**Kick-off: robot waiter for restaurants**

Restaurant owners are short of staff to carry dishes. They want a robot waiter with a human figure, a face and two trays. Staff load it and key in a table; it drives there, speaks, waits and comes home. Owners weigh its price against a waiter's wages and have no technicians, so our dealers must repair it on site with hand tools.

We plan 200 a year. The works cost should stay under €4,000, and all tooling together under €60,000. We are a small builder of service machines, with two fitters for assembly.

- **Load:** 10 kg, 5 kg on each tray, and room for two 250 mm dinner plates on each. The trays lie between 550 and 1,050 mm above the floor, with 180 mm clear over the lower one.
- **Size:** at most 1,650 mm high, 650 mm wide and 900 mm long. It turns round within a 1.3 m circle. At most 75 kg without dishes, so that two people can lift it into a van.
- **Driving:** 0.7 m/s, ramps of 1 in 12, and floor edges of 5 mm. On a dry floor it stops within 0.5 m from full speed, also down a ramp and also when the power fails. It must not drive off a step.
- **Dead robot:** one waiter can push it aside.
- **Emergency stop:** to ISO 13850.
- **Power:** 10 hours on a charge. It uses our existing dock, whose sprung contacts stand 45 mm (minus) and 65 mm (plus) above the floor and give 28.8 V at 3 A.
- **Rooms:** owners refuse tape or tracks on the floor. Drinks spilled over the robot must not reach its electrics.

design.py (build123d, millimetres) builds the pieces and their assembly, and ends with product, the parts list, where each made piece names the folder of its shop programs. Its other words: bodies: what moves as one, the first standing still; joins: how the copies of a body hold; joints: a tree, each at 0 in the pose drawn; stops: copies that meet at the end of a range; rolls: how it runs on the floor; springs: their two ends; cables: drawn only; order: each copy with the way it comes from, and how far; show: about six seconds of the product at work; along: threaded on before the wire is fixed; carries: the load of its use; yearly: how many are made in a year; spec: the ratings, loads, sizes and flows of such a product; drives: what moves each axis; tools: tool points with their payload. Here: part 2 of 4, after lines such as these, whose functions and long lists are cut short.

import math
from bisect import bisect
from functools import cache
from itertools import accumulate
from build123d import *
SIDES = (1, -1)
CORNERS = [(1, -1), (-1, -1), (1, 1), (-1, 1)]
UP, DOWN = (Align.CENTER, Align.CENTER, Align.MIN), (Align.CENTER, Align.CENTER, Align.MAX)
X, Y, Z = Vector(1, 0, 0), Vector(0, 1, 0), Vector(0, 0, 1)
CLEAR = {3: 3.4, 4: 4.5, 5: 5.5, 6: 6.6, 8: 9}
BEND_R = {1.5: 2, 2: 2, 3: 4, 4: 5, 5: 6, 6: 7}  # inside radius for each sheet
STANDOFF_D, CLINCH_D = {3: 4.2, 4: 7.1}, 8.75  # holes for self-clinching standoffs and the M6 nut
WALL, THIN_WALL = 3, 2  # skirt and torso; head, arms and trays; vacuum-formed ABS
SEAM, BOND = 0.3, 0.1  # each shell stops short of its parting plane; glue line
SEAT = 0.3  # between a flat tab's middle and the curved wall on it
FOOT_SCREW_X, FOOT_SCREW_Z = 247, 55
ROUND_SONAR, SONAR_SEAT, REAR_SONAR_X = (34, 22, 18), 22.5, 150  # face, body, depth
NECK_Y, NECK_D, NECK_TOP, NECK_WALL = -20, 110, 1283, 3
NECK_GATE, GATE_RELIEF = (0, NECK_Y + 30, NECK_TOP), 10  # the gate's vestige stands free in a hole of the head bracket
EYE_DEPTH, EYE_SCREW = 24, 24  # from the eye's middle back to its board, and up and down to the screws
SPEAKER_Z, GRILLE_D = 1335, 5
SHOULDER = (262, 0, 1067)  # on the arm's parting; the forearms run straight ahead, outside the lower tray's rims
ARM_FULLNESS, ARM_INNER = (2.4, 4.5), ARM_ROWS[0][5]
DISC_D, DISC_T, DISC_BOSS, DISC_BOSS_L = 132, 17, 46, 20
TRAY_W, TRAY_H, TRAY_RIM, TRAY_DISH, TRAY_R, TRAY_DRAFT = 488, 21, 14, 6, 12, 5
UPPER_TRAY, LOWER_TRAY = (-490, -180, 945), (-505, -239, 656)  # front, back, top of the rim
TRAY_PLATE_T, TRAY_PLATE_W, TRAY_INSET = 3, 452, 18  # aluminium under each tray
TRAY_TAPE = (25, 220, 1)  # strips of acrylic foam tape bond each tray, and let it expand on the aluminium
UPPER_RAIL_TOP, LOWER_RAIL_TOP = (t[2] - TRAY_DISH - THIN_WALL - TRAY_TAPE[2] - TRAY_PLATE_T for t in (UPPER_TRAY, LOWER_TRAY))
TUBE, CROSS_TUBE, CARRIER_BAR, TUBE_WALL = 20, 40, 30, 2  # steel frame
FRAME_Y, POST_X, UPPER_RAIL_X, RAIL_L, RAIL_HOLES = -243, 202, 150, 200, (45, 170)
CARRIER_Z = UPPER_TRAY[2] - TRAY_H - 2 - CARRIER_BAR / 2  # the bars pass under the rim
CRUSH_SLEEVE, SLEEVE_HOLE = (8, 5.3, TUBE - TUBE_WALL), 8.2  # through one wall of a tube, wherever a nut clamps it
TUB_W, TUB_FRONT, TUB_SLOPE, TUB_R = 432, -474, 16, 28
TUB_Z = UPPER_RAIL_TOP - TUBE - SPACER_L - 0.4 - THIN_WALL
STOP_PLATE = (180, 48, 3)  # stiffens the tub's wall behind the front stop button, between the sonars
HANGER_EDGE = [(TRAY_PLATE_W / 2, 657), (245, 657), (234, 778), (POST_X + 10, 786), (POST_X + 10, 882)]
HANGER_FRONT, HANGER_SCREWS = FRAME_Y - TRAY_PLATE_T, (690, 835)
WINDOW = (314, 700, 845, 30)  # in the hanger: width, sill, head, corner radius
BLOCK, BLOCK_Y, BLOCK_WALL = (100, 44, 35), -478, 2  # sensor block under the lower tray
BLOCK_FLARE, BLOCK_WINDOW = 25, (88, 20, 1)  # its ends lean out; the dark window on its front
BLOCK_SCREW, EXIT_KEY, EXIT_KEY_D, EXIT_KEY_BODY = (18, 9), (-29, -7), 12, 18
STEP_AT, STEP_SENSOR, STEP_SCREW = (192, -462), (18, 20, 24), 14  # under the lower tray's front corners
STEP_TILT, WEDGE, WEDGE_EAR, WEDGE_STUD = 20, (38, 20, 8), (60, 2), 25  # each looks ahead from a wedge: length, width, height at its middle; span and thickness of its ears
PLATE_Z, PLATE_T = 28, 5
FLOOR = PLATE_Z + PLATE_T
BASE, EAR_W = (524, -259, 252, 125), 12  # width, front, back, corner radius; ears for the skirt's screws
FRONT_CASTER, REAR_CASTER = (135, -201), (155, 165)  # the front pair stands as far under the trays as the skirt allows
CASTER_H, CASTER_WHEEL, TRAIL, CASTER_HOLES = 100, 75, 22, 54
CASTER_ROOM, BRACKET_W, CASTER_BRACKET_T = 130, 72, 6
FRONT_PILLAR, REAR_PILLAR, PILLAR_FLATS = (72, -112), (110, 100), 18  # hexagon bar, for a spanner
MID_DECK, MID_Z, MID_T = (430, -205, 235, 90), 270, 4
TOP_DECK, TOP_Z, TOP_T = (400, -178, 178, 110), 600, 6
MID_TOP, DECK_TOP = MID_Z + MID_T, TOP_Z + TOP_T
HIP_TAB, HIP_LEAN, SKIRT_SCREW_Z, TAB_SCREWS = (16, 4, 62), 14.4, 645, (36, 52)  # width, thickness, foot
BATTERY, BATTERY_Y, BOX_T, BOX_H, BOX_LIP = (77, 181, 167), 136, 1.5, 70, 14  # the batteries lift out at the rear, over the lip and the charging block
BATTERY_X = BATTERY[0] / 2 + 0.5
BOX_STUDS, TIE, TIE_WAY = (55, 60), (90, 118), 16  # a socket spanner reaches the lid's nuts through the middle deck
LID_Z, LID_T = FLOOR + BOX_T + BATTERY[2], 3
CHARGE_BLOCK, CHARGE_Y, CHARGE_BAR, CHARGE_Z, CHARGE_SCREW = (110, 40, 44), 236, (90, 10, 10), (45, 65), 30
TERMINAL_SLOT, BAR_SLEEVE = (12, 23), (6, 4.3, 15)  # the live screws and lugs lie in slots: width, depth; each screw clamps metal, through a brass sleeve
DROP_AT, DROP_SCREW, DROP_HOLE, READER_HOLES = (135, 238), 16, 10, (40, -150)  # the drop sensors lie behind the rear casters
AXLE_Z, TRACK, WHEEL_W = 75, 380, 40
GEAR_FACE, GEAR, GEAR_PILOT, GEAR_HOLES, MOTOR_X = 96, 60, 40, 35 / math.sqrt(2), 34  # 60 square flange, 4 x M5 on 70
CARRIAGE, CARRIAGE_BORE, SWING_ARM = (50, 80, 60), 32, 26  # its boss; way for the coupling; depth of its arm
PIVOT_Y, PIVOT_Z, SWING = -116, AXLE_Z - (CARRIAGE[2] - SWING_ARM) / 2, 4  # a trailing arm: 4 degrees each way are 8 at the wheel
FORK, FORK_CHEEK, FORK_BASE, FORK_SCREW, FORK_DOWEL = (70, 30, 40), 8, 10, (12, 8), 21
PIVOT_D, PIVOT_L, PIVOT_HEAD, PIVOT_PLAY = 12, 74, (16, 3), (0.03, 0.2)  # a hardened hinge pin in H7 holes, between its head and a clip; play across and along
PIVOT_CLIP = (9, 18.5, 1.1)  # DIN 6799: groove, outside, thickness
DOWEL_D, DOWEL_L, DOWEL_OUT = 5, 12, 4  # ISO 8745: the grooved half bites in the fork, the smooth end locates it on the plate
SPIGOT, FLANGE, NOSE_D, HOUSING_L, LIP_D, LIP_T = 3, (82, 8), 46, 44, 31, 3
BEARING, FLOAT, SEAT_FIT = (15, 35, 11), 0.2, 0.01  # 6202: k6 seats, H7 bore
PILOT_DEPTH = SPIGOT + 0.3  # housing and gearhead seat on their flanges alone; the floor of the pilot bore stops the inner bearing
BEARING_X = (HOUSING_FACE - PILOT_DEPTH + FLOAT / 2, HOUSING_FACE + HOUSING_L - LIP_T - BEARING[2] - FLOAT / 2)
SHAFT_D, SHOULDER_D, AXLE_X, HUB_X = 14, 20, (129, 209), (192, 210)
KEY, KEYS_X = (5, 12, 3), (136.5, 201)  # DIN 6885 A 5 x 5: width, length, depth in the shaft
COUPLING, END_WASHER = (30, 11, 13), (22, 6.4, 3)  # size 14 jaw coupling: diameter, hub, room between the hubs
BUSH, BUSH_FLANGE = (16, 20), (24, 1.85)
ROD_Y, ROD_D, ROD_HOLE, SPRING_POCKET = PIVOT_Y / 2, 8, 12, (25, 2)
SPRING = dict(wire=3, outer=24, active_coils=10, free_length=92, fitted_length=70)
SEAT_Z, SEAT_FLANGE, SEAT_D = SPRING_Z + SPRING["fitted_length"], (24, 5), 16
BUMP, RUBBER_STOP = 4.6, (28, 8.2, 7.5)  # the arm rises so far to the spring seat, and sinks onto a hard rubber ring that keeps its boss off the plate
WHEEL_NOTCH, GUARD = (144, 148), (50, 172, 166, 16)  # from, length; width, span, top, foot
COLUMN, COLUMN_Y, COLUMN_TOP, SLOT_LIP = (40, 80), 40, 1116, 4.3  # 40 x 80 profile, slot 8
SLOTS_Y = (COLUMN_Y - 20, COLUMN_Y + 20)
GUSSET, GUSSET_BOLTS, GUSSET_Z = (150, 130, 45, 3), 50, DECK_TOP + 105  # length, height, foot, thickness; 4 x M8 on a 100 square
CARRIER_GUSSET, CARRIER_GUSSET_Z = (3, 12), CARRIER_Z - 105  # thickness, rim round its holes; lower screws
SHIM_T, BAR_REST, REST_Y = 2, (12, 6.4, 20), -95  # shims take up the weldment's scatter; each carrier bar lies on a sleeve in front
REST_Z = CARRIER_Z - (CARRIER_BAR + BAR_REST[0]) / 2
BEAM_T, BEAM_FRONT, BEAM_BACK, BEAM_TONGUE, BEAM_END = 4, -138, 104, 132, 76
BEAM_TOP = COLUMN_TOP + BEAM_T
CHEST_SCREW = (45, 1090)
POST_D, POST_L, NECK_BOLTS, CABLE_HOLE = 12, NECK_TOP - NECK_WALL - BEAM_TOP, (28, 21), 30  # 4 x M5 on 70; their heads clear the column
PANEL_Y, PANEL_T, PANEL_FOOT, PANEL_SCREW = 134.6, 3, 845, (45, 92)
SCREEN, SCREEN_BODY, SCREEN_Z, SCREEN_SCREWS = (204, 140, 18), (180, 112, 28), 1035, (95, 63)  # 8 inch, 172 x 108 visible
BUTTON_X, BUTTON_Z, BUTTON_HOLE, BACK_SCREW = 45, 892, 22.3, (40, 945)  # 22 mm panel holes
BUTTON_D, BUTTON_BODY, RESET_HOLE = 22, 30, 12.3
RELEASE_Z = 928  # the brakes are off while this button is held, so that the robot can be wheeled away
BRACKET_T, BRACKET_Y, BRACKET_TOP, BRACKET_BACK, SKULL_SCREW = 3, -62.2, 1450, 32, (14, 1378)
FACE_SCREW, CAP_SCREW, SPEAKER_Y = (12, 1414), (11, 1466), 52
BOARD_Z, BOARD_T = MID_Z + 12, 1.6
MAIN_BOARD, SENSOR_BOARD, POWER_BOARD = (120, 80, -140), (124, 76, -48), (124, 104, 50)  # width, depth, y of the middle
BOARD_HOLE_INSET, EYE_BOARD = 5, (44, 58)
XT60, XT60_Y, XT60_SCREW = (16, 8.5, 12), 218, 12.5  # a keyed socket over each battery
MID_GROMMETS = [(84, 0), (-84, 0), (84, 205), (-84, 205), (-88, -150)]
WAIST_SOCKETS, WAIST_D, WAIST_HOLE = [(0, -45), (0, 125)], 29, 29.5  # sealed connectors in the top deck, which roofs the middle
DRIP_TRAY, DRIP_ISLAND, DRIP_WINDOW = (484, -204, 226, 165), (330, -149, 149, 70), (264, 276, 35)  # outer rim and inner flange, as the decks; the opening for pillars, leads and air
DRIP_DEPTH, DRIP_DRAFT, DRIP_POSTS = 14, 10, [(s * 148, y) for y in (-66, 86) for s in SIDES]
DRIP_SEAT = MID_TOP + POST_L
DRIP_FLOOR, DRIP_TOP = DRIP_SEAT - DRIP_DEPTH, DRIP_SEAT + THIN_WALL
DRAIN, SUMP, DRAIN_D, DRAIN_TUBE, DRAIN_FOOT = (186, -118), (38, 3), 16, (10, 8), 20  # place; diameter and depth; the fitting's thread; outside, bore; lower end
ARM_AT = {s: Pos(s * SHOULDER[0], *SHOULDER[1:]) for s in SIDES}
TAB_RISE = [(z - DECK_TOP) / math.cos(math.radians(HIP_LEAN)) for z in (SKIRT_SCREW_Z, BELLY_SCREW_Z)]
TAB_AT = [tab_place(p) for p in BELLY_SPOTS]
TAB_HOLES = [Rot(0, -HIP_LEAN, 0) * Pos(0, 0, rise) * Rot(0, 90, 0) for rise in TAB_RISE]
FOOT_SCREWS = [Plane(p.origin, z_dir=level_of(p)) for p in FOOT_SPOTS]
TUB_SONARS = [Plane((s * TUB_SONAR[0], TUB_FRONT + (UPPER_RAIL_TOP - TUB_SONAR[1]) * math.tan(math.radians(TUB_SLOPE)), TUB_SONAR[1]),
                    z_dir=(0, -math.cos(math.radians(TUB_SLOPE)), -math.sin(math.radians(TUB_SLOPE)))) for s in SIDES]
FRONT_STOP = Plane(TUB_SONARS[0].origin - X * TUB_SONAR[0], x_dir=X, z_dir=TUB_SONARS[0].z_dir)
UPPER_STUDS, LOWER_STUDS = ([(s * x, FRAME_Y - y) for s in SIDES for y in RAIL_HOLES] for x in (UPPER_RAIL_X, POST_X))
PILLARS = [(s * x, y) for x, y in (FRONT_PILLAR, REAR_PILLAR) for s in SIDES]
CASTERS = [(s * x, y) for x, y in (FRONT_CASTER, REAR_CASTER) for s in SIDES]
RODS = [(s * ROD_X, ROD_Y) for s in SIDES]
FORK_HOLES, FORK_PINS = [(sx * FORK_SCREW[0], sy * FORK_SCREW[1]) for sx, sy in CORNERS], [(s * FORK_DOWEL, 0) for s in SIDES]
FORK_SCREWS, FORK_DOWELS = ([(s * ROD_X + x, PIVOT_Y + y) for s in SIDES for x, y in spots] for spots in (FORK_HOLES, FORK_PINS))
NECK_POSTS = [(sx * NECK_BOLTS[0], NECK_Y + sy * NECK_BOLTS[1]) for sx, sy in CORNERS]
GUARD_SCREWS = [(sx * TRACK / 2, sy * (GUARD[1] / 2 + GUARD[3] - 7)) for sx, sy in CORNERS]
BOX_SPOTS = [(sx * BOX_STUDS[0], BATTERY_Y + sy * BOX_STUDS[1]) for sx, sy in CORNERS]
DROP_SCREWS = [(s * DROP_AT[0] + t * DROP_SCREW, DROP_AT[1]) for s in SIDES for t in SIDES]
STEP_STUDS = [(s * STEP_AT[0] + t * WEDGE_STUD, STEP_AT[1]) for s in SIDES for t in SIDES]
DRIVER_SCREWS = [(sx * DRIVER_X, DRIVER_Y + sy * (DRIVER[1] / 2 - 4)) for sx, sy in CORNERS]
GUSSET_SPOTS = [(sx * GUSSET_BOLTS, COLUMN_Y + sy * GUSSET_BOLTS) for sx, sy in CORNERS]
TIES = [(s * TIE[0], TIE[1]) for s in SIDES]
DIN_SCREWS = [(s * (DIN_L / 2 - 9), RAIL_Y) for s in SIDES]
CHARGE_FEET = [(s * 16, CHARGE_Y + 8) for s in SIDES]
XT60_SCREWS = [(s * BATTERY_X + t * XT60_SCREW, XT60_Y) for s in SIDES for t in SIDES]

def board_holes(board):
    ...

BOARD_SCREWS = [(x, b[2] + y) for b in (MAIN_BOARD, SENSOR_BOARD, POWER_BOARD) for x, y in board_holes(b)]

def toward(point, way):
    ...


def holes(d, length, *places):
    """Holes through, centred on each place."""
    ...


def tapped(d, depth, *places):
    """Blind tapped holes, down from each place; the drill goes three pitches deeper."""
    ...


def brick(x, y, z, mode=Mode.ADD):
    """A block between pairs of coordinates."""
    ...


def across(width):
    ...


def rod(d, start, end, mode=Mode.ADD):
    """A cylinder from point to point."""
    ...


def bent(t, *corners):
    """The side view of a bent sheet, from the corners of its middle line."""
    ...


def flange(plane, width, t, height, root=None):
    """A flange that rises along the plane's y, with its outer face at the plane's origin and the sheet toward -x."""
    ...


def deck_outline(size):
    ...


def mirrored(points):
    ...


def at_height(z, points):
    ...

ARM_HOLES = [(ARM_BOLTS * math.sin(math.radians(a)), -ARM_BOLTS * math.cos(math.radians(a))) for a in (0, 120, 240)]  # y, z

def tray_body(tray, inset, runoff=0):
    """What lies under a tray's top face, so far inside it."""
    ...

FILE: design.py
def make_lower_tray():
    with BuildPart() as tray:
        add(tray_body(LOWER_TRAY, 0))
        add(tray_body(LOWER_TRAY, THIN_WALL, 1), mode=Mode.SUBTRACT)
        split(bisect_by=Plane.XZ.offset(0.5 - HANGER_FRONT))
    return tray.part


def tub_body(inset, runoff=0):
    slope = math.radians(TUB_SLOPE)
    grow, back = runoff * math.tan(slope) - inset / math.cos(slope), HANGER_FRONT + 45
    with BuildPart() as body:
        with BuildSketch(Plane.XY.offset(UPPER_RAIL_TOP + runoff)):
            with Locations((0, (TUB_FRONT + back) / 2)):
                RectangleRounded(TUB_W + 2 * grow, back - TUB_FRONT + 2 * grow, TUB_R + 8 + grow)
        extrude(amount=TUB_Z + inset - UPPER_RAIL_TOP - runoff, taper=TUB_SLOPE)
        fillet(body.edges().group_by(Axis.Z)[0], 8 - inset)
    return body.part


def make_tub():
    with BuildPart() as tub:
        add(tub_body(0, -SEAM))
        add(tub_body(THIN_WALL, 1), mode=Mode.SUBTRACT)
        split(bisect_by=Plane.XZ.offset(0.5 - HANGER_FRONT))
        holes(CLEAR[5], 4 * THIN_WALL, *at_height(TUB_Z, UPPER_STUDS))
        holes(SONAR_SEAT, 4 * THIN_WALL, *TUB_SONARS)
        holes(BUTTON_HOLE, 4 * THIN_WALL, FRONT_STOP)
    return tub.part


def make_stop_plate():
    with BuildPart() as plate:
        with BuildSketch():
            RectangleRounded(*STOP_PLATE[:2], 6)
            Circle(BUTTON_HOLE / 2, mode=Mode.SUBTRACT)
        extrude(amount=STOP_PLATE[2])
    return plate.part


def make_tray_plate():
    with BuildPart() as plate:
        with BuildSketch(Plane.XY.offset(UPPER_RAIL_TOP)):
            add(deck_outline((TRAY_PLATE_W, UPPER_TRAY[0] + TRAY_INSET, UPPER_TRAY[1] - TRAY_INSET, TRAY_R)))
            with Locations(*UPPER_STUDS):
                Circle(2.5, mode=Mode.SUBTRACT)
            with Locations(*[(x, FRAME_Y - sum(RAIL_HOLES) / 2) for x in (-65, 65)]):
                RectangleRounded(90, 130, 20, mode=Mode.SUBTRACT)
        extrude(amount=TRAY_PLATE_T)
    return plate.part


def make_tray_tape():
    with BuildPart() as tape:
        Box(*TRAY_TAPE, align=DOWN)
    return tape.part


BLOCK_SCREWS = [(s * BLOCK_SCREW[0], BLOCK_Y + BLOCK_SCREW[1]) for s in SIDES]


def make_hanger():
    """The black upright between the trays, and the shelf under the lower one."""
    t, middle = TRAY_PLATE_T, TRAY_PLATE_T / 2
    width, sill, head, radius = WINDOW
    with BuildPart() as hanger:
        extrude(Plane.YZ * bent(t, (LOWER_TRAY[0] + TRAY_INSET, LOWER_RAIL_TOP + middle), (FRAME_Y - middle, LOWER_RAIL_TOP + middle), (FRAME_Y - middle, HANGER_EDGE[0][1])), amount=TRAY_PLATE_W / 2, both=True)
        with BuildSketch(Plane.XZ.offset(-FRAME_Y)) as upright:
            Polygon(*mirrored(HANGER_EDGE), align=None)
            fillet(upright.vertices().filter_by(lambda v: abs(abs(v.X) - TRAY_PLATE_W / 2) > 1), 4)
            with Locations((0, (sill + head) / 2)):
                RectangleRounded(width, head - sill, radius, mode=Mode.SUBTRACT)
            with Locations(*[(s * POST_X, z) for s in SIDES for z in HANGER_SCREWS]):
                Circle(CLEAR[5] / 2, mode=Mode.SUBTRACT)
        extrude(amount=t)
        holes(5, 3 * t, *at_height(LOWER_RAIL_TOP, LOWER_STUDS))
        holes(3, 3 * t, *at_height(LOWER_RAIL_TOP, BLOCK_SCREWS + STEP_STUDS))
    return hanger.part


RANGER = (30, 13, 13)  # infrared distance sensor in the block


BLOCK_BOSSES = [(s * BLOCK_SCREW[0], BLOCK_SCREW[1]) for s in SIDES]
RANGER_EYES = [Plane((x, -BLOCK[1] / 2, BLOCK_WALL + RANGER[2] / 2), z_dir=-Y) for x in (-9, 9)]
RANGER_EYE_D = 9


def block_body(inset):
    """What lies so far inside the sensor block's face; 1 degree of draft in front and behind."""
    width, depth, height = BLOCK
    flare = math.radians(BLOCK_FLARE)
    with BuildPart() as body:
        with BuildSketch(Plane.XY.offset(inset)):
            Rectangle(2 * width, depth - 2 * inset)
        extrude(amount=height - inset, taper=-1)
        for s in SIDES:
            split(bisect_by=Plane((s * width / 2, 0, 0), z_dir=(-s * math.cos(flare), 0, math.sin(flare))).offset(inset))
        fillet(body.edges().filter_by(lambda e: abs((e % 0).Z) > 0.5), 5 - inset)
        fillet(body.faces().sort_by(Axis.Z)[0].edges(), 2.5 - inset)
    return body.part


NUT_WELL = (4.5, 5)  # radius at its floor and at its mouth
LEAD_NOTCH = (14, 15, 8)  # in the back wall: width at its sill and at the rim, depth


def block_outside():
    """The sensor block's face, with a well for each nut."""
    with BuildPart() as body:
        add(block_body(0))
        with Locations(*BLOCK_BOSSES):
            Cone(*NUT_WELL[::-1], BLOCK[2] - BLOCK_WALL, align=UP, mode=Mode.SUBTRACT)
        fillet([f.edge() for f in body.faces().filter_by(Plane.XY).group_by(Axis.Z)[1]], 0.8)
    return body.part


def lead_notch():
    """The way for the leads, seen from the front."""
    sill, rim, depth = LEAD_NOTCH
    with BuildSketch(Plane.XZ) as notch:
        Polygon(*mirrored([(sill / 2, BLOCK[2] - depth), (rim / 2, BLOCK[2])]), align=None)
    return notch.sketch


def block_blank():
    """The sensor block as moulded."""
    width, depth, height = BLOCK
    with BuildPart() as room:
        add(block_body(BLOCK_WALL))
        with Locations(*BLOCK_BOSSES):
            Cone(NUT_WELL[1] + BLOCK_WALL, NUT_WELL[0] + BLOCK_WALL, height, align=UP, mode=Mode.SUBTRACT)
        fillet([w.edge() for w in room.faces().sort_by(Axis.Z)[0].inner_wires()], 0.8)
    with BuildPart() as block:
        add(block_outside())
        add(room.part, mode=Mode.SUBTRACT)
        holes(CLEAR[3], 3 * BLOCK_WALL, *at_height(height, BLOCK_BOSSES))
        holes(EXIT_KEY_D + 0.4, 3 * BLOCK_WALL, EXIT_KEY)
        extrude(lead_notch(), amount=depth, dir=Y, mode=Mode.SUBTRACT)
    return block.part


def make_sensor_block():
    with BuildPart() as block:
        add(block_blank())
        holes(RANGER_EYE_D, 3 * BLOCK_WALL, *RANGER_EYES)
    return block.part


WINDOW_SEAT = Pos(0, -BLOCK[1] / 2, 0) * Rot(91, 0, 0) * Pos(0, 2.5 + BLOCK_WINDOW[1] / 2, BOND)


def make_block_window():
    """Lets the ranger's light through, and keeps drink out of its eyes."""
    with BuildPart() as window:
        with BuildSketch():
            RectangleRounded(*BLOCK_WINDOW[:2], 2)
        extrude(amount=BLOCK_WINDOW[2])
    return window.part


WEDGE_SEAT = Pos(0, 0, WEDGE[2]) * Rot(-STEP_TILT, 0, 0)
WEDGE_HOLES = [WEDGE_SEAT * Pos(s * STEP_SCREW, 0) for s in SIDES]


def make_step_wedge():
    """z = 0 lies under the shelf, and +y is ahead."""
    length, width, height = WEDGE
    with BuildPart() as wedge:
        Box(length, width, 2 * height, align=UP)
        split(bisect_by=Plane(WEDGE_SEAT), keep=Keep.BOTTOM)
        with BuildSketch():
            RectangleRounded(WEDGE_EAR[0], width, 4)
        extrude(amount=WEDGE_EAR[1])
        holes(CLEAR[3], 3 * WEDGE_EAR[1], *[(s * WEDGE_STUD, 0) for s in SIDES])
        holes(4, 4 * height, *WEDGE_HOLES)
    return wedge.part


def tube_section(w, h):
    with BuildSketch() as section:
        RectangleRounded(w, h, 1.5 * TUBE_WALL)
        RectangleRounded(w - 2 * TUBE_WALL, h - 2 * TUBE_WALL, TUBE_WALL / 2, mode=Mode.SUBTRACT)
    return section.sketch


BAR_START = FRAME_Y + CROSS_TUBE
BAR_L, CROSS_L = COLUMN_Y + COLUMN[1] / 2 - BAR_START, 2 * POST_X + TUBE
TRAY_POST_Z = LOWER_RAIL_TOP - TUBE
TRAY_POST_L, KEY_HOLE = UPPER_RAIL_TOP - CROSS_TUBE - TRAY_POST_Z, 14
GUSSET_FACE = COLUMN[0] / 2 + CARRIER_GUSSET[0]
BAR_X = GUSSET_FACE + SHIM_T + TUBE / 2


def make_carrier_bar():
    """Its -x wall is screwed to the column; the screws pass through larger holes in the other."""
    with BuildPart() as bar:
        extrude(tube_section(TUBE, CARRIER_BAR), amount=BAR_L)
        for y in SLOTS_Y:
            holes(CLEAR[8], TUBE, toward((-TUBE / 2, 0, y - BAR_START), X))
            holes(KEY_HOLE, TUBE, toward((TUBE / 2, 0, y - BAR_START), X))
    return bar.part


def make_carrier_gusset():
    """Spreads the trays' moment over four slot nuts; its x and y are the robot's y and z."""
    t, rim = CARRIER_GUSSET
    back, top, foot = SLOTS_Y[1] + rim + 4, CARRIER_Z + CARRIER_BAR / 2, CARRIER_GUSSET_Z - rim
    with BuildPart() as gusset:
        with BuildSketch() as outline:
            Polygon((back, foot), (back, top), (REST_Y - rim, top), (REST_Y - rim, REST_Z - rim), (SLOTS_Y[0] - rim - 4, foot), align=None)
            fillet(outline.vertices(), 5)
            with Locations(*[(y, z) for y in SLOTS_Y for z in (CARRIER_GUSSET_Z, CARRIER_Z)]):
                Circle(CLEAR[8] / 2, mode=Mode.SUBTRACT)
            with Locations((REST_Y, REST_Z)):
                Circle(CLINCH_D / 2, mode=Mode.SUBTRACT)
        extrude(amount=t)
    return gusset.part


def make_carrier_shim():
    """Drops over a bar's two screws before they are tightened; cut 1 to 3 thick, and picked to fill the gap."""
    with BuildPart() as shim:
        with BuildSketch() as outline:
            Rectangle(COLUMN[1] - 8, CARRIER_BAR)
            with Locations(*[(y - COLUMN_Y, -CARRIER_BAR / 2) for y in SLOTS_Y]):
                SlotCenterToCenter(CARRIER_BAR, CLEAR[8], rotation=90, mode=Mode.SUBTRACT)
            fillet(outline.vertices().filter_by(lambda v: abs(v.Y) > 1), 2)
        extrude(amount=SHIM_T)
    return shim.part


def make_cross_tube():
    with BuildPart() as cross:
        extrude(tube_section(CROSS_TUBE, CROSS_TUBE), amount=CROSS_L / 2, both=True)
    return cross.part


def make_tray_post():
    with BuildPart() as post:
        extrude(tube_section(TUBE, TUBE), amount=TRAY_POST_L)
        holes(CLEAR[5], 2 * TUBE, *(toward((0, 0, z - TRAY_POST_Z), Y) for z in HANGER_SCREWS))
        holes(SLEEVE_HOLE, TUBE, *(toward((0, TUBE / 2, z - TRAY_POST_Z), Y) for z in HANGER_SCREWS))
    return post.part


def make_tray_rail():
    with BuildPart() as rail:
        extrude(tube_section(TUBE, TUBE), amount=RAIL_L)
        holes(CLEAR[5], 2 * TUBE, *(toward((0, 0, z), Y) for z in RAIL_HOLES))
        holes(SLEEVE_HOLE, TUBE, *(toward((0, -TUBE / 2, z), Y) for z in RAIL_HOLES))
    return rail.part


# ================================================================ chassis
DOWEL_HOLE, DRAIN_WAY = DOWEL_D + 0.2, DRAIN_TUBE[0] + 2


def make_bottom_plate():
    """Its notches are open to the edge: a wheel comes off sideways."""
    with BuildPart() as plate:
        with BuildSketch(Plane.XY.offset(PLATE_Z)) as outline:
            add(deck_outline(BASE))
            with Locations(*[(s * (WHEEL_NOTCH[0] + 100), 0) for s in SIDES]):
                RectangleRounded(200, WHEEL_NOTCH[1], 8, mode=Mode.SUBTRACT)
            with Locations(*[(x, y - CASTER_ROOM / 2) for x, y in CASTERS[:2]]):
                SlotCenterToCenter(CASTER_ROOM, CASTER_ROOM, rotation=90, mode=Mode.SUBTRACT)
            fillet(outline.vertices().filter_by(lambda v: v.Y < FRONT_CASTER[1] - 1 or abs(v.X) > BASE[0] / 2 - 1 and abs(v.Y) < WHEEL_NOTCH[1] / 2 + 1), 2)
        extrude(amount=PLATE_T)
        for screw in FOOT_SCREWS:
            heel = screw.origin - screw.z_dir * (WALL + SEAT)
            flange(Plane((heel.X, heel.Y, PLATE_Z), x_dir=screw.z_dir, z_dir=screw.z_dir.cross(Z)), EAR_W, PLATE_T, FOOT_SCREW_Z + 7 - PLATE_Z, 30)
        holes(4, 6 * PLATE_T, *FOOT_SCREWS)
        with BuildSketch(Plane.XY.offset(PLATE_Z)):
            for d, spots in ((CASTER_ROOM, CASTERS[2:]), (CLEAR[8], PILLARS), (CLEAR[5], BOX_SPOTS), (DROP_HOLE, [(s * DROP_AT[0], DROP_AT[1]) for s in SIDES]),
                             (ROD_D, RODS), (CLEAR[6], FORK_SCREWS), (DOWEL_HOLE, FORK_DOWELS), (DRAIN_WAY, [DRAIN]),
                             (5, CHARGE_FEET + TIES), (4, GUARD_SCREWS + [(s * READER_HOLES[0], READER_HOLES[1]) for s in SIDES]), (3, DROP_SCREWS)):
                with Locations(*spots):
                    Circle(d / 2)
        extrude(amount=PLATE_T, mode=Mode.SUBTRACT)
    return plate.part


def make_caster_bracket():
    t = CASTER_BRACKET_T
    half, top = CASTER_ROOM / 2 + 1 + t / 2, CASTER_H + t / 2
    with BuildPart() as bracket:
        extrude(Plane.XZ * bent(t, (-half, FLOOR), (-half, top), (half, top), (half, FLOOR)), amount=BRACKET_W / 2, both=True)
        holes(6, 3 * t, *[(sx * CASTER_HOLES / 2, sy * CASTER_HOLES / 2, top) for sx, sy in CORNERS])
    return bracket.part


def make_splash_guard():
    width, span, top, foot = GUARD
    low = FLOOR + BOX_T / 2
    with BuildPart() as guard:
        extrude(Plane.YZ * bent(BOX_T, *mirrored([(span / 2 + foot, low), (span / 2, low), (span / 2, top - 45), (span / 2 - 45, top)])), amount=width / 2, both=True)
        holes(CLEAR[4], 10, *[(0, y, FLOOR) for _, y in GUARD_SCREWS[1:3]])
    return guard.part


BOX_INSIDE = (2 * BATTERY[0] + 6, BATTERY[1] + 5)


def make_battery_box():
    corner = BEND_R[BOX_T] + 1
    with BuildPart() as box:
        Box(BOX_INSIDE[0] - 2 * corner, BOX_INSIDE[1] - 2 * corner, BOX_T, align=UP)
        for out, reach, width in ((X, *BOX_INSIDE), (-X, *BOX_INSIDE), (Y, *BOX_INSIDE[::-1]), (-Y, *BOX_INSIDE[::-1])):
            flange(Plane(out * (reach / 2 + BOX_T), x_dir=out, z_dir=out.cross(Z)), width - 2 * corner, BOX_T, BOX_LIP if out == Y else BOX_H)
        holes(5, 10, *[(x, y - BATTERY_Y) for x, y in BOX_SPOTS])
    return box.part


def make_battery_lid():
    with BuildPart() as lid:
        with BuildSketch():
            RectangleRounded(2 * BATTERY[0], 90, 8)
            RectangleRounded(2 * TIE[0] + 16, 20, 6)
            with Locations(*[(s * TIE[0], 0) for s in SIDES]):
                Circle(CLEAR[5] / 2, mode=Mode.SUBTRACT)
        extrude(amount=LID_T)
    return lid.part


PILLAR_TAP, POST_TAP, PILLAR_FACE = (8, 20), (5, 13), PILLAR_FLATS - 1


def pillar(length):
    with BuildPart() as bar:
        Cylinder(PILLAR_FACE / 2 + 3, length, align=UP)
        chamfer(bar.edges().filter_by(GeomType.CIRCLE), 3)
        with BuildSketch():
            RegularPolygon(PILLAR_FLATS / 2, 6, major_radius=False)
        extrude(amount=length, mode=Mode.INTERSECT)
        tapped(*PILLAR_TAP, Pos(0, 0, length), Rot(180, 0, 0))
    return bar.part


def make_lower_pillar():
    return pillar(MID_Z - FLOOR)


def make_upper_pillar():
    return pillar(TOP_Z - MID_TOP)


def make_neck_post():
    with BuildPart() as post:
        Cylinder(POST_D / 2, POST_L, align=UP)
        chamfer(post.edges().filter_by(GeomType.CIRCLE), 0.5)
        tapped(*POST_TAP, Pos(0, 0, POST_L), Rot(180, 0, 0))
    return post.part


def make_middle_deck():
    with BuildPart() as deck:
        with BuildSketch(Plane.XY.offset(MID_Z)):
            add(deck_outline(MID_DECK))
            for d, spots in ((CLEAR[8], PILLARS), (TIE_WAY, TIES), (CABLE_HOLE, MID_GROMMETS), (STANDOFF_D[3], BOARD_SCREWS), (3, XT60_SCREWS), (4, DRIVER_SCREWS + DIN_SCREWS),
                             (CLEAR[5], DRIP_POSTS), (DRAIN_WAY, [DRAIN])):
                with Locations(*spots):
                    Circle(d / 2, mode=Mode.SUBTRACT)
            with Locations(*[(s * BATTERY_X, XT60_Y) for s in SIDES]):
                RectangleRounded(XT60[0] + 1, XT60[1] + 1, 1, mode=Mode.SUBTRACT)
        extrude(amount=MID_T)
    return deck.part


def make_top_deck():
    with BuildPart() as deck:
        with BuildSketch(Plane.XY.offset(TOP_Z)):
            add(deck_outline(TOP_DECK))
            for d, spots in ((CLEAR[8], PILLARS + GUSSET_SPOTS + [(0, y) for y in SLOTS_Y]), (WAIST_HOLE, WAIST_SOCKETS),
                             (4, [tuple((at * Pos(-x, 0)).position)[:2] for at in TAB_AT for x in TAB_SCREWS])):
                with Locations(*spots):
                    Circle(d / 2, mode=Mode.SUBTRACT)
        extrude(amount=TOP_T)
    return deck.part


SUMP_Z, DRAIN_HOLE = DRIP_FLOOR - SUMP[1], DRAIN_D + 0.5


def drip_body(inset, runoff=0):
    """What lies above the drip tray's underside, so far inside it."""
    def grown(size, by):
        width, front, back, radius = size
        return deck_outline((width + 2 * by, front - by, back + by, radius + by))
    slope = math.radians(DRIP_DRAFT)
    with BuildPart() as body:
        with BuildSketch(Plane.XY.offset(DRIP_TOP + runoff)):
            add(grown(DRIP_TRAY, runoff * math.tan(slope) - inset / math.cos(slope)))
        extrude(amount=DRIP_FLOOR + inset - DRIP_TOP - runoff, taper=DRIP_DRAFT)
        with BuildSketch(Plane.XY.offset(DRIP_SEAT + inset)):
            add(grown(DRIP_ISLAND, inset * math.tan(math.pi / 4 - slope / 2)))
        extrude(amount=-DRIP_DEPTH - 1, taper=-DRIP_DRAFT, mode=Mode.SUBTRACT)
        fillet(body.faces().sort_by(Axis.Z)[0].edges(), 5 - inset)
        fillet(body.faces().filter_by(Plane.XY).sort_by(Axis.Z)[1].edges(), 3 + inset)
        mouth = SUMP[0] / 2 - inset * math.tan(math.pi / 8)
        with Locations((*DRAIN, SUMP_Z + inset)):
            Cone(mouth - SUMP[1], mouth, SUMP[1], align=UP)
    return body.part


def make_drip_tray():
    with BuildPart() as tray:
        add(drip_body(0))
        add(drip_body(THIN_WALL, 1), mode=Mode.SUBTRACT)
        with BuildSketch(Plane.XY.offset(DRIP_SEAT)):
            RectangleRounded(*DRIP_WINDOW)
        extrude(amount=2 * THIN_WALL, both=True, mode=Mode.SUBTRACT)
        holes(CLEAR[5], 4 * THIN_WALL, *at_height(DRIP_SEAT, DRIP_POSTS))
        holes(DRAIN_HOLE, 4 * THIN_WALL, (*DRAIN, SUMP_Z))
    return tray.part


def make_hip_tab():
    """Carries the top of the skirt and the foot of the torso."""
    width, t, foot = HIP_TAB
    lean = math.radians(HIP_LEAN)
    knee, leg = Vector(-t / 2 / math.cos(lean) - t / 2 * math.tan(lean), t / 2), Vector(-math.sin(lean), math.cos(lean))
    with BuildPart() as tab:
        extrude(Plane.XZ * bent(t, (-foot, t / 2), knee, knee + leg * (TAB_RISE[1] + 5)), amount=width / 2, both=True)
        holes(4, 3 * t, *TAB_HOLES)
        holes(CLEAR[4], 3 * t, *[(-x, 0) for x in TAB_SCREWS])
    return tab.part


GROOVE, GROOVE_PLAY = 2, 0.2  # the charging bars lie so deep in their block
CHARGE_BACK, TERMINAL_Y, SLEEVE_WAY = CHARGE_Y + CHARGE_BLOCK[1], CHARGE_Y + TERMINAL_SLOT[1], BAR_SLEEVE[0] + 0.2


def make_charging_block():
    width, depth, height = CHARGE_BLOCK
    with BuildPart() as block:
        brick(across(width), (CHARGE_Y, CHARGE_BACK), (FLOOR, FLOOR + height))
        for z in CHARGE_Z:
            brick(across(width), (CHARGE_BACK - GROOVE, CHARGE_BACK), [z + v for v in across(CHARGE_BAR[1] + GROOVE_PLAY)], Mode.SUBTRACT)
        with BuildSketch(Plane.XZ.offset(-CHARGE_Y)):
            with Locations(*[(s * width / 2, z) for s in SIDES for z in CHARGE_Z]):
                SlotCenterToCenter(width - 2 * CHARGE_SCREW, TERMINAL_SLOT[0])
        extrude(amount=-TERMINAL_SLOT[1], mode=Mode.SUBTRACT)
        holes(SLEEVE_WAY, 3 * depth, *(toward((s * CHARGE_SCREW, CHARGE_Y, z), Y) for s in SIDES for z in CHARGE_Z))
        holes(CLEAR[5], 3 * height, *at_height(FLOOR, CHARGE_FEET))
    return block.part


def make_charging_bar():
    """z = 0 lies in the block's groove."""
    with BuildPart() as bar:
        Box(*CHARGE_BAR, align=UP)
        holes(4, 3 * CHARGE_BAR[2], *[(s * CHARGE_SCREW, 0) for s in SIDES])
    return bar.part


# ================================================================ drive
GEAR_BOLTS = [(sx * GEAR_HOLES, sy * GEAR_HOLES) for sx, sy in CORNERS]
LEAD_IN, SPIGOT_PLAY = 0.5, 0.04
PIVOT = (PIVOT_Y, PIVOT_Z - AXLE_Z)  # y and z from the axle

def make_carriage():
    """The trailing arm, alike on both sides; the gearmotor is on one face of its boss and the bearing housing on the other."""
    width, _, height = CARRIAGE
    arm_top = PIVOT[1] + SWING_ARM / 2
    with BuildPart() as carriage:
        Box(*CARRIAGE)
        brick(across(width), (PIVOT_Y - SWING_ARM / 2, 0), (-height / 2, arm_top))
        for s in SIDES:
            rod(GEAR_PILOT, (s * width / 2, 0, 0), (s * (width / 2 - PILOT_DEPTH), 0, 0), Mode.SUBTRACT)
        holes(CARRIAGE_BORE, 2 * width, Rot(0, 90, 0))
        holes(BUSH[0], 2 * width, toward((0, *PIVOT), X))
        chamfer([e for f in carriage.faces().filter_by(Plane.YZ) if f.area > 1000 for w in f.inner_wires() for e in w.edges()], LEAD_IN)
        holes(CLEAR[5], 2 * width, *(toward((0, y, z), X) for y, z in GEAR_BOLTS))
        holes(SPRING_POCKET[0], 2 * SPRING_POCKET[1], (0, ROD_Y, arm_top))
        holes(ROD_HOLE, 2 * height, (0, ROD_Y))
    return carriage.part


def make_pivot_fork():
    """z = 0 stands on the bottom plate; the pivot pin goes in at +x, through both cheeks."""
    width, _, height = FORK
    with BuildPart() as fork:
        Box(*FORK, align=UP)
        holes(PIVOT_D, 2 * width, toward((0, 0, PIVOT_Z - FLOOR), X))
        chamfer(fork.faces().sort_by(Axis.X)[-1].inner_wires()[0].edges(), LEAD_IN)
        brick(across(width - 2 * FORK_CHEEK), across(width), (FORK_BASE, height), Mode.SUBTRACT)
        holes(6, 3 * FORK_BASE, *FORK_HOLES)
        holes(DOWEL_D, 3 * FORK_BASE, *FORK_PINS)
    return fork.part


def make_bearing_housing():
    """z = 0 lies on the carriage."""
    with BuildPart() as housing:
        Cylinder(NOSE_D / 2, HOUSING_L, align=UP)
        Cylinder(FLANGE[0] / 2, FLANGE[1], align=UP)
        Cylinder((GEAR_PILOT - SPIGOT_PLAY) / 2, SPIGOT, align=DOWN)
        rod(BEARING[1], (0, 0, -SPIGOT), (0, 0, HOUSING_L - LIP_T), Mode.SUBTRACT)
        holes(LIP_D, 3 * HOUSING_L, Pos())
        rims = housing.edges().filter_by(GeomType.CIRCLE)
        chamfer([*rims.group_by(Axis.Z)[0], *rims.filter_by(lambda e: e.radius > FLANGE[0] / 2 - 1), rims.group_by(Axis.Z)[-1].sort_by(SortBy.RADIUS)[-1]], LEAD_IN)
        holes(CLEAR[5], 3 * FLANGE[1], *GEAR_BOLTS)
    return housing.part


AXLE_TAP = (6, 16)


def make_axle():
    """z runs from the robot's middle outward; the keyways look toward +x."""
    with BuildPart() as axle:
        rod(SHAFT_D, (0, 0, AXLE_X[0]), (0, 0, BEARING_X[0]))
        rod(BEARING[0] + SEAT_FIT, (0, 0, BEARING_X[0]), (0, 0, AXLE_X[1]))
        rod(SHOULDER_D, (0, 0, BEARING_X[0] + BEARING[2]), (0, 0, BEARING_X[1]))
        ends = axle.edges().filter_by(GeomType.CIRCLE).sort_by(Axis.Z)
        chamfer([ends[0], ends[-1]], LEAD_IN)
        for z, d in zip(KEYS_X, (SHAFT_D, BEARING[0])):
            with BuildSketch(Plane.YZ.offset(d / 2 - KEY[2])):
                with Locations((0, z)):
                    SlotOverall(KEY[1], KEY[0], rotation=90)
            extrude(amount=d, mode=Mode.SUBTRACT)
        tapped(*AXLE_TAP, Pos(0, 0, AXLE_X[1]))
    return axle.part


SPACER_T, SPACER_PLAY = HUB_X[0] - BEARING_X[1] - BEARING[2], 0.2


def make_wheel_spacer():
    with BuildPart() as spacer:
        Cylinder(SHOULDER_D / 2, SPACER_T, align=UP)
        holes(BEARING[0] + SPACER_PLAY, 3 * SPACER_T, Pos())
    return spacer.part


SLEEVE = (BEARING[1] - 0.2, LIP_D, BEARING_X[1] - BEARING_X[0] - BEARING[2])


def make_bearing_sleeve():
    """Lies between the two outer rings."""
    with BuildPart() as sleeve:
        Cylinder(SLEEVE[0] / 2, SLEEVE[2], align=UP)
        holes(SLEEVE[1], 3 * SLEEVE[2], Pos())
    return sleeve.part


BUSH_BORE, BUSH_TIGHT = PIVOT_D + 0.2, 0.09  # pressing closes the bore by half its play


def make_bush():
    """Its flange runs on the fork's cheek."""
    with BuildPart() as bush:
        Cylinder((BUSH[0] + BUSH_TIGHT) / 2, BUSH[1], align=DOWN)
        chamfer(bush.edges().sort_by(Axis.Z)[0], LEAD_IN)
        Cylinder(BUSH_FLANGE[0] / 2, BUSH_FLANGE[1], align=UP)
        holes(BUSH_BORE, 3 * BUSH[1], Pos())
    return bush.part


SEAT_L, SEAT_BORE = SPRING["fitted_length"] - BUMP, ROD_D + 0.5


def make_spring_seat():
    """Guides the spring; its lower end is the arm's upper stop, which two locked nuts set."""
    with BuildPart() as seat:
        Cylinder(SEAT_D / 2, SEAT_L, align=DOWN)
        chamfer(seat.edges().sort_by(Axis.Z)[0], LEAD_IN)
        Cylinder(SEAT_FLANGE[0] / 2, SEAT_FLANGE[1], align=UP)
        holes(SEAT_BORE, 3 * SEAT_L, Pos())
    return seat.part


def ring(outer, inner, height):
    with BuildPart() as part:
        Cylinder(outer / 2, height, align=UP)
        holes(inner, 3 * height, Pos())
    return part.part


def make_spring():
    return ring(SPRING["outer"], SPRING["outer"] - 2 * SPRING["wire"], SPRING["fitted_length"])


# ================================================================ upper frame
T_SLOT = [(4.1, 0), (4.1, SLOT_LIP), (10, SLOT_LIP), (10, 6.5), (4.3, 12.2)]  # half width, depth
COLUMN_VOID = [(17, 3.5), (17, -3.5), (4, -11), (-4, -11), (-17, -3.5), (-17, 3.5), (-4, 11), (4, 11)]
COLUMN_CORE, COLUMN_TAP = 6.8, 24


def column_outline():
    w, h = COLUMN[0] / 2, COLUMN[1] / 2
    slot = [*((-u, v) for u, v in T_SLOT), *T_SLOT[::-1]]
    half = [(-w + 1, -h), *((u, v - h) for u, v in slot), (w - 1, -h), (w, 1 - h), *((w - v, y - COLUMN_Y + u) for y in SLOTS_Y for u, v in slot), (w, h - 1)]
    return [*half, *((-x, -y) for x, y in half)]


def make_column():
    length = COLUMN_TOP - DECK_TOP
    with BuildPart() as column:
        with BuildSketch():
            Polygon(*column_outline(), align=None)
            Polygon(*COLUMN_VOID[::-1], align=None, mode=Mode.SUBTRACT)
            with Locations(*[(0, y - COLUMN_Y) for y in SLOTS_Y]):
                Circle(COLUMN_CORE / 2, mode=Mode.SUBTRACT)
        extrude(amount=length)
        holes(8, 2 * COLUMN_TAP, *[(0, y - COLUMN_Y, z) for y in SLOTS_Y for z in (0, length)])
    return column.part


def make_column_gusset():
    """x = 0 lies on the column."""
    length, height, foot, t = GUSSET
    with BuildPart() as gusset:
        extrude(Plane.XZ * bent(t, (foot, t / 2), (t / 2, t / 2), (t / 2, height)), amount=length / 2, both=True)
        with BuildSketch(Plane.YZ):
            Polygon(*mirrored([(length / 2, 0), (length / 2, 25), (COLUMN[1] / 2 - 2, height)]), align=None)
        extrude(amount=foot, mode=Mode.INTERSECT)
        holes(CLEAR[8], 3 * t, *[(GUSSET_BOLTS - COLUMN[0] / 2, s * GUSSET_BOLTS) for s in SIDES], *(toward((0, y - COLUMN_Y, GUSSET_Z - DECK_TOP), X) for y in SLOTS_Y))
    return gusset.part


BEAM_REACH = ARM_INNER + BOND + DISC_T + DISC_BOSS_L  # from the arm's parting in to the beam's end


def arm_axis(s, depth, y=0, z=0):
    """A place on the shoulder's axis or beside it, so deep inside the arm's parting; its z points into the torso."""
    return ARM_AT[s] * Plane((-s * depth, y, z), x_dir=(0, -s, 0), z_dir=(-s, 0, 0)).location


def make_shoulder_beam():
    root = BEND_R[BEAM_T] + BEAM_T + 3
    end = [tuple(arm_axis(1, BEAM_REACH + root, y).position)[:2] for y in (-BEAM_END / 2, BEAM_END / 2)]
    with BuildPart() as beam:
        with BuildSketch(Plane.XY.offset(COLUMN_TOP)):
            Polygon(*mirrored([(BEAM_TONGUE / 2, BEAM_FRONT + root), *end, (BEAM_TONGUE / 2, BEAM_BACK)]), align=None)
            for d, spots in ((CLEAR[8], [(0, y) for y in SLOTS_Y]), (CLEAR[5], NECK_POSTS), (CABLE_HOLE, [(0, NECK_Y)]), (60, [(s * 105, 0) for s in SIDES]),
                             (4, [(s * PANEL_SCREW[0], PANEL_SCREW[1]) for s in SIDES])):
                with Locations(*spots):
                    Circle(d / 2, mode=Mode.SUBTRACT)
        extrude(amount=BEAM_T)
        flange(Plane((0, BEAM_FRONT, BEAM_TOP), x_dir=-Y, z_dir=X), BEAM_TONGUE, BEAM_T, BEAM_TOP - CHEST_SCREW[1] + 10, root)
        for s in SIDES:
            axis = Plane(arm_axis(s, BEAM_REACH, 0, BEAM_TOP - SHOULDER[2]))
            flange(Plane(axis.origin, x_dir=-axis.z_dir, z_dir=axis.z_dir.cross(Z)), BEAM_END, BEAM_T, BEAM_TOP - SHOULDER[2] + DISC_BOSS / 2 + 3, root + 1)
        holes(CLINCH_D, 3 * BEAM_T, *(arm_axis(s, BEAM_REACH, y, z) for s in SIDES for y, z in ARM_HOLES))
        holes(CLEAR[4], 3 * BEAM_T, *(toward((s * CHEST_SCREW[0], BEAM_FRONT, CHEST_SCREW[1]), Y) for s in SIDES))
    return beam.part


COLUMN_BACK, PANEL_BOLT_Z = COLUMN_Y + COLUMN[1] / 2, PANEL_FOOT - 22
SCREEN_SPOTS = [(sx * SCREEN_SCREWS[0], SCREEN_Z + sz * SCREEN_SCREWS[1]) for sx, sz in CORNERS]


def make_control_panel():
    t, middle = PANEL_T, PANEL_Y + PANEL_T / 2
    with BuildPart() as panel:
        extrude(Plane.YZ * bent(t, (PANEL_SCREW[1] - 10, BEAM_TOP + t / 2), (middle, BEAM_TOP + t / 2), (middle, PANEL_FOOT), (COLUMN_BACK + t / 2, PANEL_FOOT), (COLUMN_BACK + t / 2, PANEL_BOLT_Z - 14)), amount=BEAM_TONGUE / 2, both=True)
        with BuildSketch(Plane.XZ.offset(-PANEL_Y)):
            with Locations((0, SCREEN_Z)):
                RectangleRounded(*SCREEN[:2], 6)
        extrude(amount=-t)
        with BuildSketch(Plane.XZ.offset(-PANEL_Y)):
            with Locations((0, SCREEN_Z)):
                RectangleRounded(SCREEN_BODY[0] + 2, SCREEN_BODY[1] + 2, 2)
            for d, spots in ((CLEAR[4], SCREEN_SPOTS), (BUTTON_HOLE, [(s * BUTTON_X, BUTTON_Z) for s in SIDES]), (RESET_HOLE, [(0, BUTTON_Z), (0, RELEASE_Z)]),
                             (STANDOFF_D[4], [(s * BACK_SCREW[0], BACK_SCREW[1]) for s in SIDES])):
                with Locations(*spots):
                    Circle(d / 2)
        extrude(amount=-t, mode=Mode.SUBTRACT)
        holes(CLEAR[4], 3 * t, *[(s * PANEL_SCREW[0], PANEL_SCREW[1], BEAM_TOP) for s in SIDES])
        holes(CLEAR[8], 3 * t, toward((0, COLUMN_BACK, PANEL_BOLT_Z), Y))
        holes(CABLE_HOLE, 3 * t, (0, (COLUMN_BACK + PANEL_Y) / 2, PANEL_FOOT))
    return panel.part


CAMERA_SCREWS = [(0, NECK_Y + s * 22) for s in SIDES]
SPEAKER_SCREWS = [(s * 31, SPEAKER_Z) for s in SIDES]


def make_head_bracket():
    t, upright, top = BRACKET_T, BRACKET_Y - BRACKET_T / 2, BRACKET_TOP - BRACKET_T / 2
    with BuildPart() as bracket:
        extrude(Plane.YZ * bent(t, (SPEAKER_Y - t / 2, SPEAKER_Z + 8), (SPEAKER_Y - t / 2, NECK_TOP + t / 2), (upright, NECK_TOP + t / 2), (upright, top), (BRACKET_BACK - t / 2, top), (BRACKET_BACK - t / 2, CAP_SCREW[1] + 6)), amount=38, both=True)
        with BuildSketch(Plane.XZ):
            Polygon(*mirrored([(38, NECK_TOP), (38, SPEAKER_Z + 15), (19, FACE_SCREW[1] - 15), (19, BRACKET_TOP + 40)]), align=None)
        extrude(amount=100, both=True, mode=Mode.INTERSECT)
        holes(CLEAR[5], 3 * t, *at_height(NECK_TOP, NECK_POSTS), *(toward((s * SKULL_SCREW[0], BRACKET_Y, SKULL_SCREW[1]), Y) for s in SIDES))
        holes(CABLE_HOLE, 3 * t, (0, NECK_Y, NECK_TOP))
        holes(GATE_RELIEF, 3 * t, NECK_GATE)
        holes(CLEAR[4], 3 * t, *(toward((s * FACE_SCREW[0], BRACKET_Y, FACE_SCREW[1]), Y) for s in SIDES))
        holes(CLEAR[3], 3 * t, *(toward((s * CAP_SCREW[0], BRACKET_BACK, CAP_SCREW[1]), Y) for s in SIDES))
        holes(3, 3 * t, *at_height(BRACKET_TOP, CAMERA_SCREWS), *(toward((x, SPEAKER_Y, z), Y) for x, z in SPEAKER_SCREWS))
    return bracket.part


def bare_board(size):
    with BuildPart() as board:
        with BuildSketch():
            RectangleRounded(*size[:2], 2)
            with Locations(*board_holes(size)):
                Circle(1.6, mode=Mode.SUBTRACT)
        extrude(amount=BOARD_T)
    return board.part


def make_power_board():
    return bare_board(POWER_BOARD)


def make_sensor_board():
    return bare_board(SENSOR_BOARD)


def make_eye_board():
    with BuildPart() as board:
        with BuildSketch():
            RectangleRounded(*EYE_BOARD, 14)
            with Locations(*[(0, s * EYE_SCREW) for s in SIDES]):
                Circle(1.2, mode=Mode.SUBTRACT)
        extrude(amount=BOARD_T)
    return board.part


# ================================================================ bought parts
THIN_NUT = 4


def hexagon(flats, height, base=0, mode=Mode.ADD):
    with BuildSketch(Plane.XY.offset(base)) as section:
        RegularPolygon(flats / 2, 6, major_radius=False)
    extrude(section.sketch, amount=height, mode=mode)


@cache
def screw(name):
    """ISO4762, ISO4017, ISO7380, ISO7380-2 (with a flange) or TAPPING, by its name."""
    kind, size = name.split()
    d, length = (float(v) for v in size.lstrip("M").split("x"))
    with BuildPart() as part:
        Cylinder(d / 2, length, align=DOWN)
        if kind.startswith("ISO7380"):
            head, height = {3: 5.7, 4: 7.6, 5: 9.5, 6: 10.5, 8: 14}[d], 0.55 * d
            Cone(head / 2, 0.45 * d, height, align=UP)
            if kind == "ISO7380-2":
                Cylinder(2.35 * d / 2, 0.2 * d, align=UP)
        elif kind != "ISO4017":
            head, height = {2.2: 4.2, 3: 5.5, 4: 7, 5: 8.5, 6: 10, 8: 13}[d], d if kind == "ISO4762" else 0.8 * d
            Cylinder(head / 2, height, align=UP)
        if kind == "ISO4017":
            hexagon(*{8: (13, 5.3)}[d])
        else:
            hexagon(0.62 * d, -height / 2, height, Mode.SUBTRACT)
    return part.part


@cache
def standard(name):
    """Screws, nuts, studs, standoffs and inserts of the standard sizes."""
    kind, size = name.split()
    d, *length = (int(float(v)) for v in size.lstrip("M").split("x"))
    if kind in ("ISO4762", "ISO4017", "ISO7380", "ISO7380-2", "TAPPING"):
        return screw(name)
    with BuildPart() as part:
        if kind == "ISO10511":
            hexagon(*{3: (5.5, 4), 5: (8, 6.2), 8: (13, 9.2)}[d])
        elif kind == "ISO4035":
            hexagon(*{8: (13, THIN_NUT)}[d])
        elif kind == "CLINCH":
            Cylinder(5.5, 4, align=UP)
            Cylinder(CLINCH_D / 2, 0.9, align=DOWN)
        else:
            outer = {"STANDOFF": STANDOFF_D.get(d), "INSERT": d + 1}.get(kind, d)
            Cylinder(outer / 2, length[0], align=UP if kind in ("STUD", "STANDOFF") else DOWN)
        if kind not in ("STUD", "ROD"):
            holes(d, 60, Pos())
    return part.part


def keyway(d, start, end):
    brick((0, d / 2 + KEY[0] - KEY[2] + 0.3), across(KEY[0]), (start, end), Mode.SUBTRACT)


GEAR_TAP, SHAFT_END = 14, GEAR_FACE + 20


def make_gearmotor():
    """Right-angle planetary gearhead, brushless motor, brake and encoder; z runs along the axle, the motor stands toward -x."""
    with BuildPart() as case:
        brick(across(GEAR), across(GEAR), (GEAR_FACE - GEAR_TAP, GEAR_FACE))
        rod(GEAR - 2, (0, 0, MOTOR_X), (0, 0, GEAR_FACE))
        brick(across(GEAR), across(GEAR), (MOTOR_X - GEAR / 2, MOTOR_X + GEAR / 2))
        rod(GEAR_PILOT - SPIGOT_PLAY, (0, 0, GEAR_FACE), (0, 0, GEAR_FACE + SPIGOT))
        rod(57, (0, 0, MOTOR_X), (-105, 0, MOTOR_X))
        rod(52, (0, 0, MOTOR_X), (-133, 0, MOTOR_X))
        rod(45, (0, 0, MOTOR_X), (-151, 0, MOTOR_X))
        brick((-68, -52), across(24), (MOTOR_X, MOTOR_X + 34))
        rod(SHAFT_D + 0.1, (0, 0, GEAR_FACE - 20), (0, 0, GEAR_FACE + SPIGOT), Mode.SUBTRACT)
        holes(5, 2 * GEAR_TAP, *at_height(GEAR_FACE, GEAR_BOLTS))
    return case.part


def make_gearmotor_shaft():
    with BuildPart() as shaft:
        rod(SHAFT_D, (0, 0, GEAR_FACE - 19.9), (0, 0, SHAFT_END))
        brick((0, SHAFT_D / 2 + KEY[0] - KEY[2]), across(KEY[0]), (SHAFT_END - 1 - KEY[1], SHAFT_END - 1))
    return shaft.part


def jaws(angles, length, mode):
    for angle in angles:
        with BuildSketch(Plane.XZ.rotated((0, 0, angle - 25))) as section:
            with Locations((COUPLING[0] / 4, 0)):
                Rectangle(COUPLING[0] / 4, length, align=Align.MIN)
        revolve(section.sketch, Axis.Z, 50, mode=mode)


def make_coupling():
    """One hub; z = 0 is flush with its shaft's end."""
    # Its sunk clamp screw is left off
    d, length, room = COUPLING
    with BuildPart() as hub:
        Cylinder(d / 2, length, align=DOWN)
        jaws((45, 225), room - 1.5, Mode.ADD)
        holes(SHAFT_D, 3 * length, Pos())
        keyway(SHAFT_D, -length, 0)
    return hub.part


SPIDER_PLAY = 0.2


def make_spider():
    d, _, room = COUPLING
    with BuildPart() as spider:
        Cylinder(d / 2 - 0.2, room - 2 * SPIDER_PLAY, align=UP)
        jaws((45, 135, 225, 315), room, Mode.SUBTRACT)
        holes(10.5, 3 * room, Pos())
    return spider.part


def make_key():
    with BuildPart() as key:
        with BuildSketch(Plane.YZ):
            SlotOverall(KEY[1], KEY[0], rotation=90)
        extrude(amount=KEY[0])
    return key.part


CLIP_AT = FORK[0] + PIVOT_PLAY[1]


def make_pivot_pin():
    """z = 0 is the face under its head."""
    groove, _, t = PIVOT_CLIP
    with BuildPart() as pin:
        Cylinder((PIVOT_D - PIVOT_PLAY[0]) / 2, PIVOT_L, align=UP)
        chamfer(pin.edges().sort_by(Axis.Z)[-1], LEAD_IN)
        Cylinder(PIVOT_HEAD[0] / 2, PIVOT_HEAD[1], align=DOWN)
        with BuildSketch(Plane.XY.offset(CLIP_AT)):
            Circle(PIVOT_D)
            Circle(groove / 2, mode=Mode.SUBTRACT)
        extrude(amount=t + 0.05, mode=Mode.SUBTRACT)
    return pin.part


def make_pivot_clip():
    """It opens toward +x."""
    groove, outside, t = PIVOT_CLIP
    with BuildPart() as clip:
        with BuildSketch():
            Circle(outside / 2)
            Circle(groove / 2, mode=Mode.SUBTRACT)
            Rectangle(outside, 0.85 * groove, align=(Align.MIN, Align.CENTER), mode=Mode.SUBTRACT)
        extrude(amount=t)
    return clip.part


def make_fork_dowel():
    # The ridges beside its three grooves are drawn as one taper
    with BuildPart() as dowel:
        Cylinder(DOWEL_D / 2, DOWEL_L, align=UP)
        chamfer(dowel.edges().sort_by(Axis.Z)[-1], LEAD_IN)
        Cone(DOWEL_D / 2 + 0.045, DOWEL_D / 2 + 0.02, DOWEL_L / 2, align=UP)
    return dowel.part


LUG, LUG_BARREL = (8, 0.8, 17), (4.5, 10)  # ring, thickness, from the hole to the barrel's end; diameter, length


def make_ring_lug():
    """z = 0 lies on its sleeve; the lead leaves toward +x."""
    ring_d, t, reach = LUG
    d, length = LUG_BARREL
    with BuildPart() as lug:
        Cylinder(ring_d / 2, t, align=UP)
        brick((0, reach - length + 2), across(d - 1), (0, t))
        rod(d, (reach - length, 0, d / 2), (reach, 0, d / 2))
        holes(BAR_SLEEVE[1], 3 * t, Pos())
    return lug.part


RIM_D = 124


def make_wheel_hub():
    inner, outer = (TRACK - WHEEL_W) / 2, (TRACK + WHEEL_W) / 2
    with BuildPart() as hub:
        rod(RIM_D, (0, 0, inner), (0, 0, outer))
        rod(RIM_D - 12, (0, 0, inner), (0, 0, outer - 8), Mode.SUBTRACT)
        rod(34, (0, 0, HUB_X[0]), (0, 0, HUB_X[1]))
        holes(BEARING[0] + 3 * SEAT_FIT, 500, Pos())
        keyway(BEARING[0], *HUB_X)
        with Locations((0, 0, outer)):
            with PolarLocations(37, 6):
                Cylinder(11, 20, mode=Mode.SUBTRACT)
    return hub.part


def make_tyre():
    with BuildPart() as tyre:
        with Locations((0, 0, TRACK / 2)):
            Cylinder(AXLE_Z, WHEEL_W)
        fillet(tyre.edges().filter_by(GeomType.CIRCLE), 6)
        holes(RIM_D, 500, Pos())
    return tyre.part


CASTER_PLATE_T, RACE_Z, CASTER_W = 4, 88, 25


def make_caster_plate():
    with BuildPart() as plate:
        with BuildSketch(Plane.XY.offset(CASTER_H)):
            RectangleRounded(70, 70, 8)
        extrude(amount=-CASTER_PLATE_T)
        rod(50, (0, 0, RACE_Z + 0.1), (0, 0, CASTER_H))
        rod(12.1, (0, 0, RACE_Z), (0, 0, CASTER_H - 2), Mode.SUBTRACT)
        holes(CLEAR[6], 20, *[(sx * CASTER_HOLES / 2, sy * CASTER_HOLES / 2, CASTER_H) for sx, sy in CORNERS])
    return plate.part


def make_caster_fork():
    hub = CASTER_WHEEL / 2
    with BuildPart() as fork:
        with BuildSketch(Plane.YZ):
            Polygon((-17, RACE_Z - 4), (TRAIL - 9, hub - 3), (TRAIL + 9, hub), (20, RACE_Z - 4), align=None)
            with Locations((TRAIL, hub)):
                Circle(10)
        extrude(amount=CASTER_W / 2 + 3, both=True)
        brick(across(CASTER_W + 1), (-60, 60), (0, RACE_Z), Mode.SUBTRACT)
        rod(50, (0, 0, RACE_Z - 8), (0, 0, RACE_Z))
        rod(12, (0, 0, RACE_Z), (0, 0, CASTER_H - 2.1))
        rod(8, (-CASTER_W / 2 - 6, TRAIL, hub), (CASTER_W / 2 + 6, TRAIL, hub))
    return fork.part


def make_caster_wheel():
    with BuildPart() as wheel:
        Cylinder(CASTER_WHEEL / 2, CASTER_W)
        fillet(wheel.edges().filter_by(GeomType.CIRCLE), 6)
        holes(8.1, 2 * CASTER_W, Pos())
    return wheel.part


TERMINAL, TERMINAL_WELL, TERMINAL_POST, BOOT = (28, 78), 12, (12, 6), (18, 20, 14)  # sunk in two corners of each battery


def make_battery():
    width, length, height = BATTERY
    with BuildPart() as battery:
        Box(*BATTERY, align=UP)
        fillet(battery.edges().filter_by(Axis.Z), 4)
        for s in SIDES:
            brick((s * (2 * TERMINAL[0] - width / 2), s * width), (2 * TERMINAL[1] - length / 2, length), (height - TERMINAL_WELL, height), Mode.SUBTRACT)
            with Locations((s * TERMINAL[0], TERMINAL[1], height - TERMINAL_WELL)):
                Cylinder(TERMINAL_POST[0] / 2, TERMINAL_POST[1], align=UP)
    return battery.part


def make_terminal_boot():
    """Stretched over its terminal."""
    # The cable lug and its screw inside are left off
    with BuildPart() as boot:
        Box(*BOOT, align=UP)
        fillet(boot.edges().filter_by(Axis.Z), 4)
        holes(TERMINAL_POST[0] - 1, 2 * TERMINAL_POST[1], Pos())
    return boot.part


XT60_NOSE, XT60_TOP, PLUG_GRIP = (13, 6, 8), 6, 0.04


def plug_seat(width, depth, height):
    Box(width - PLUG_GRIP, depth - PLUG_GRIP, height, align=UP, mode=Mode.SUBTRACT)


def make_battery_socket():
    """z = 0 lies on the middle deck; it opens downward."""
    width, depth, height = XT60
    with BuildPart() as socket:
        Box(2 * XT60_SCREW + 9, 16, 2, align=UP)
        brick(across(width), across(depth), (-height, XT60_TOP))
        with Locations((0, 0, -height)):
            plug_seat(*XT60_NOSE)
        holes(CLEAR[3], 6, *[(s * XT60_SCREW, 0) for s in SIDES])
    return socket.part


def make_battery_plug():
    with BuildPart() as plug:
        Box(*XT60, align=DOWN)
        Box(*XT60_NOSE, align=UP)
    return plug.part


SOCKET_BACK, SOCKET_FLANGE, SOCKET_NOSE, PLUG_L, TRAY_SOCKET_D = 20, 3, 9, 38, 12


def round_socket(d):
    """A threaded barrel with a sealing flange; z = 0 lies on the panel."""
    with BuildPart() as socket:
        rod(d, (0, 0, -12), (0, 0, SOCKET_FLANGE + SOCKET_NOSE))
        rod(d - 2, (0, 0, -SOCKET_BACK), (0, 0, 0))
        Cylinder(0.65 * d + 1, SOCKET_FLANGE, align=UP)
    return socket.part


def round_plug(d):
    """z = 0 is the mouth of its screw ring."""
    with BuildPart() as plug:
        Cylinder(d / 2 + 2, 16, align=UP)
        Cylinder(d / 2, PLUG_L, align=UP)
        holes(d, 2 * SOCKET_NOSE, Pos())
    return plug.part


DRAIN_FLANGE, DRAIN_L, DRAIN_GRIP = (22, 1.5), 28, 14
DRAIN_Z = SUMP_Z + THIN_WALL + BOND
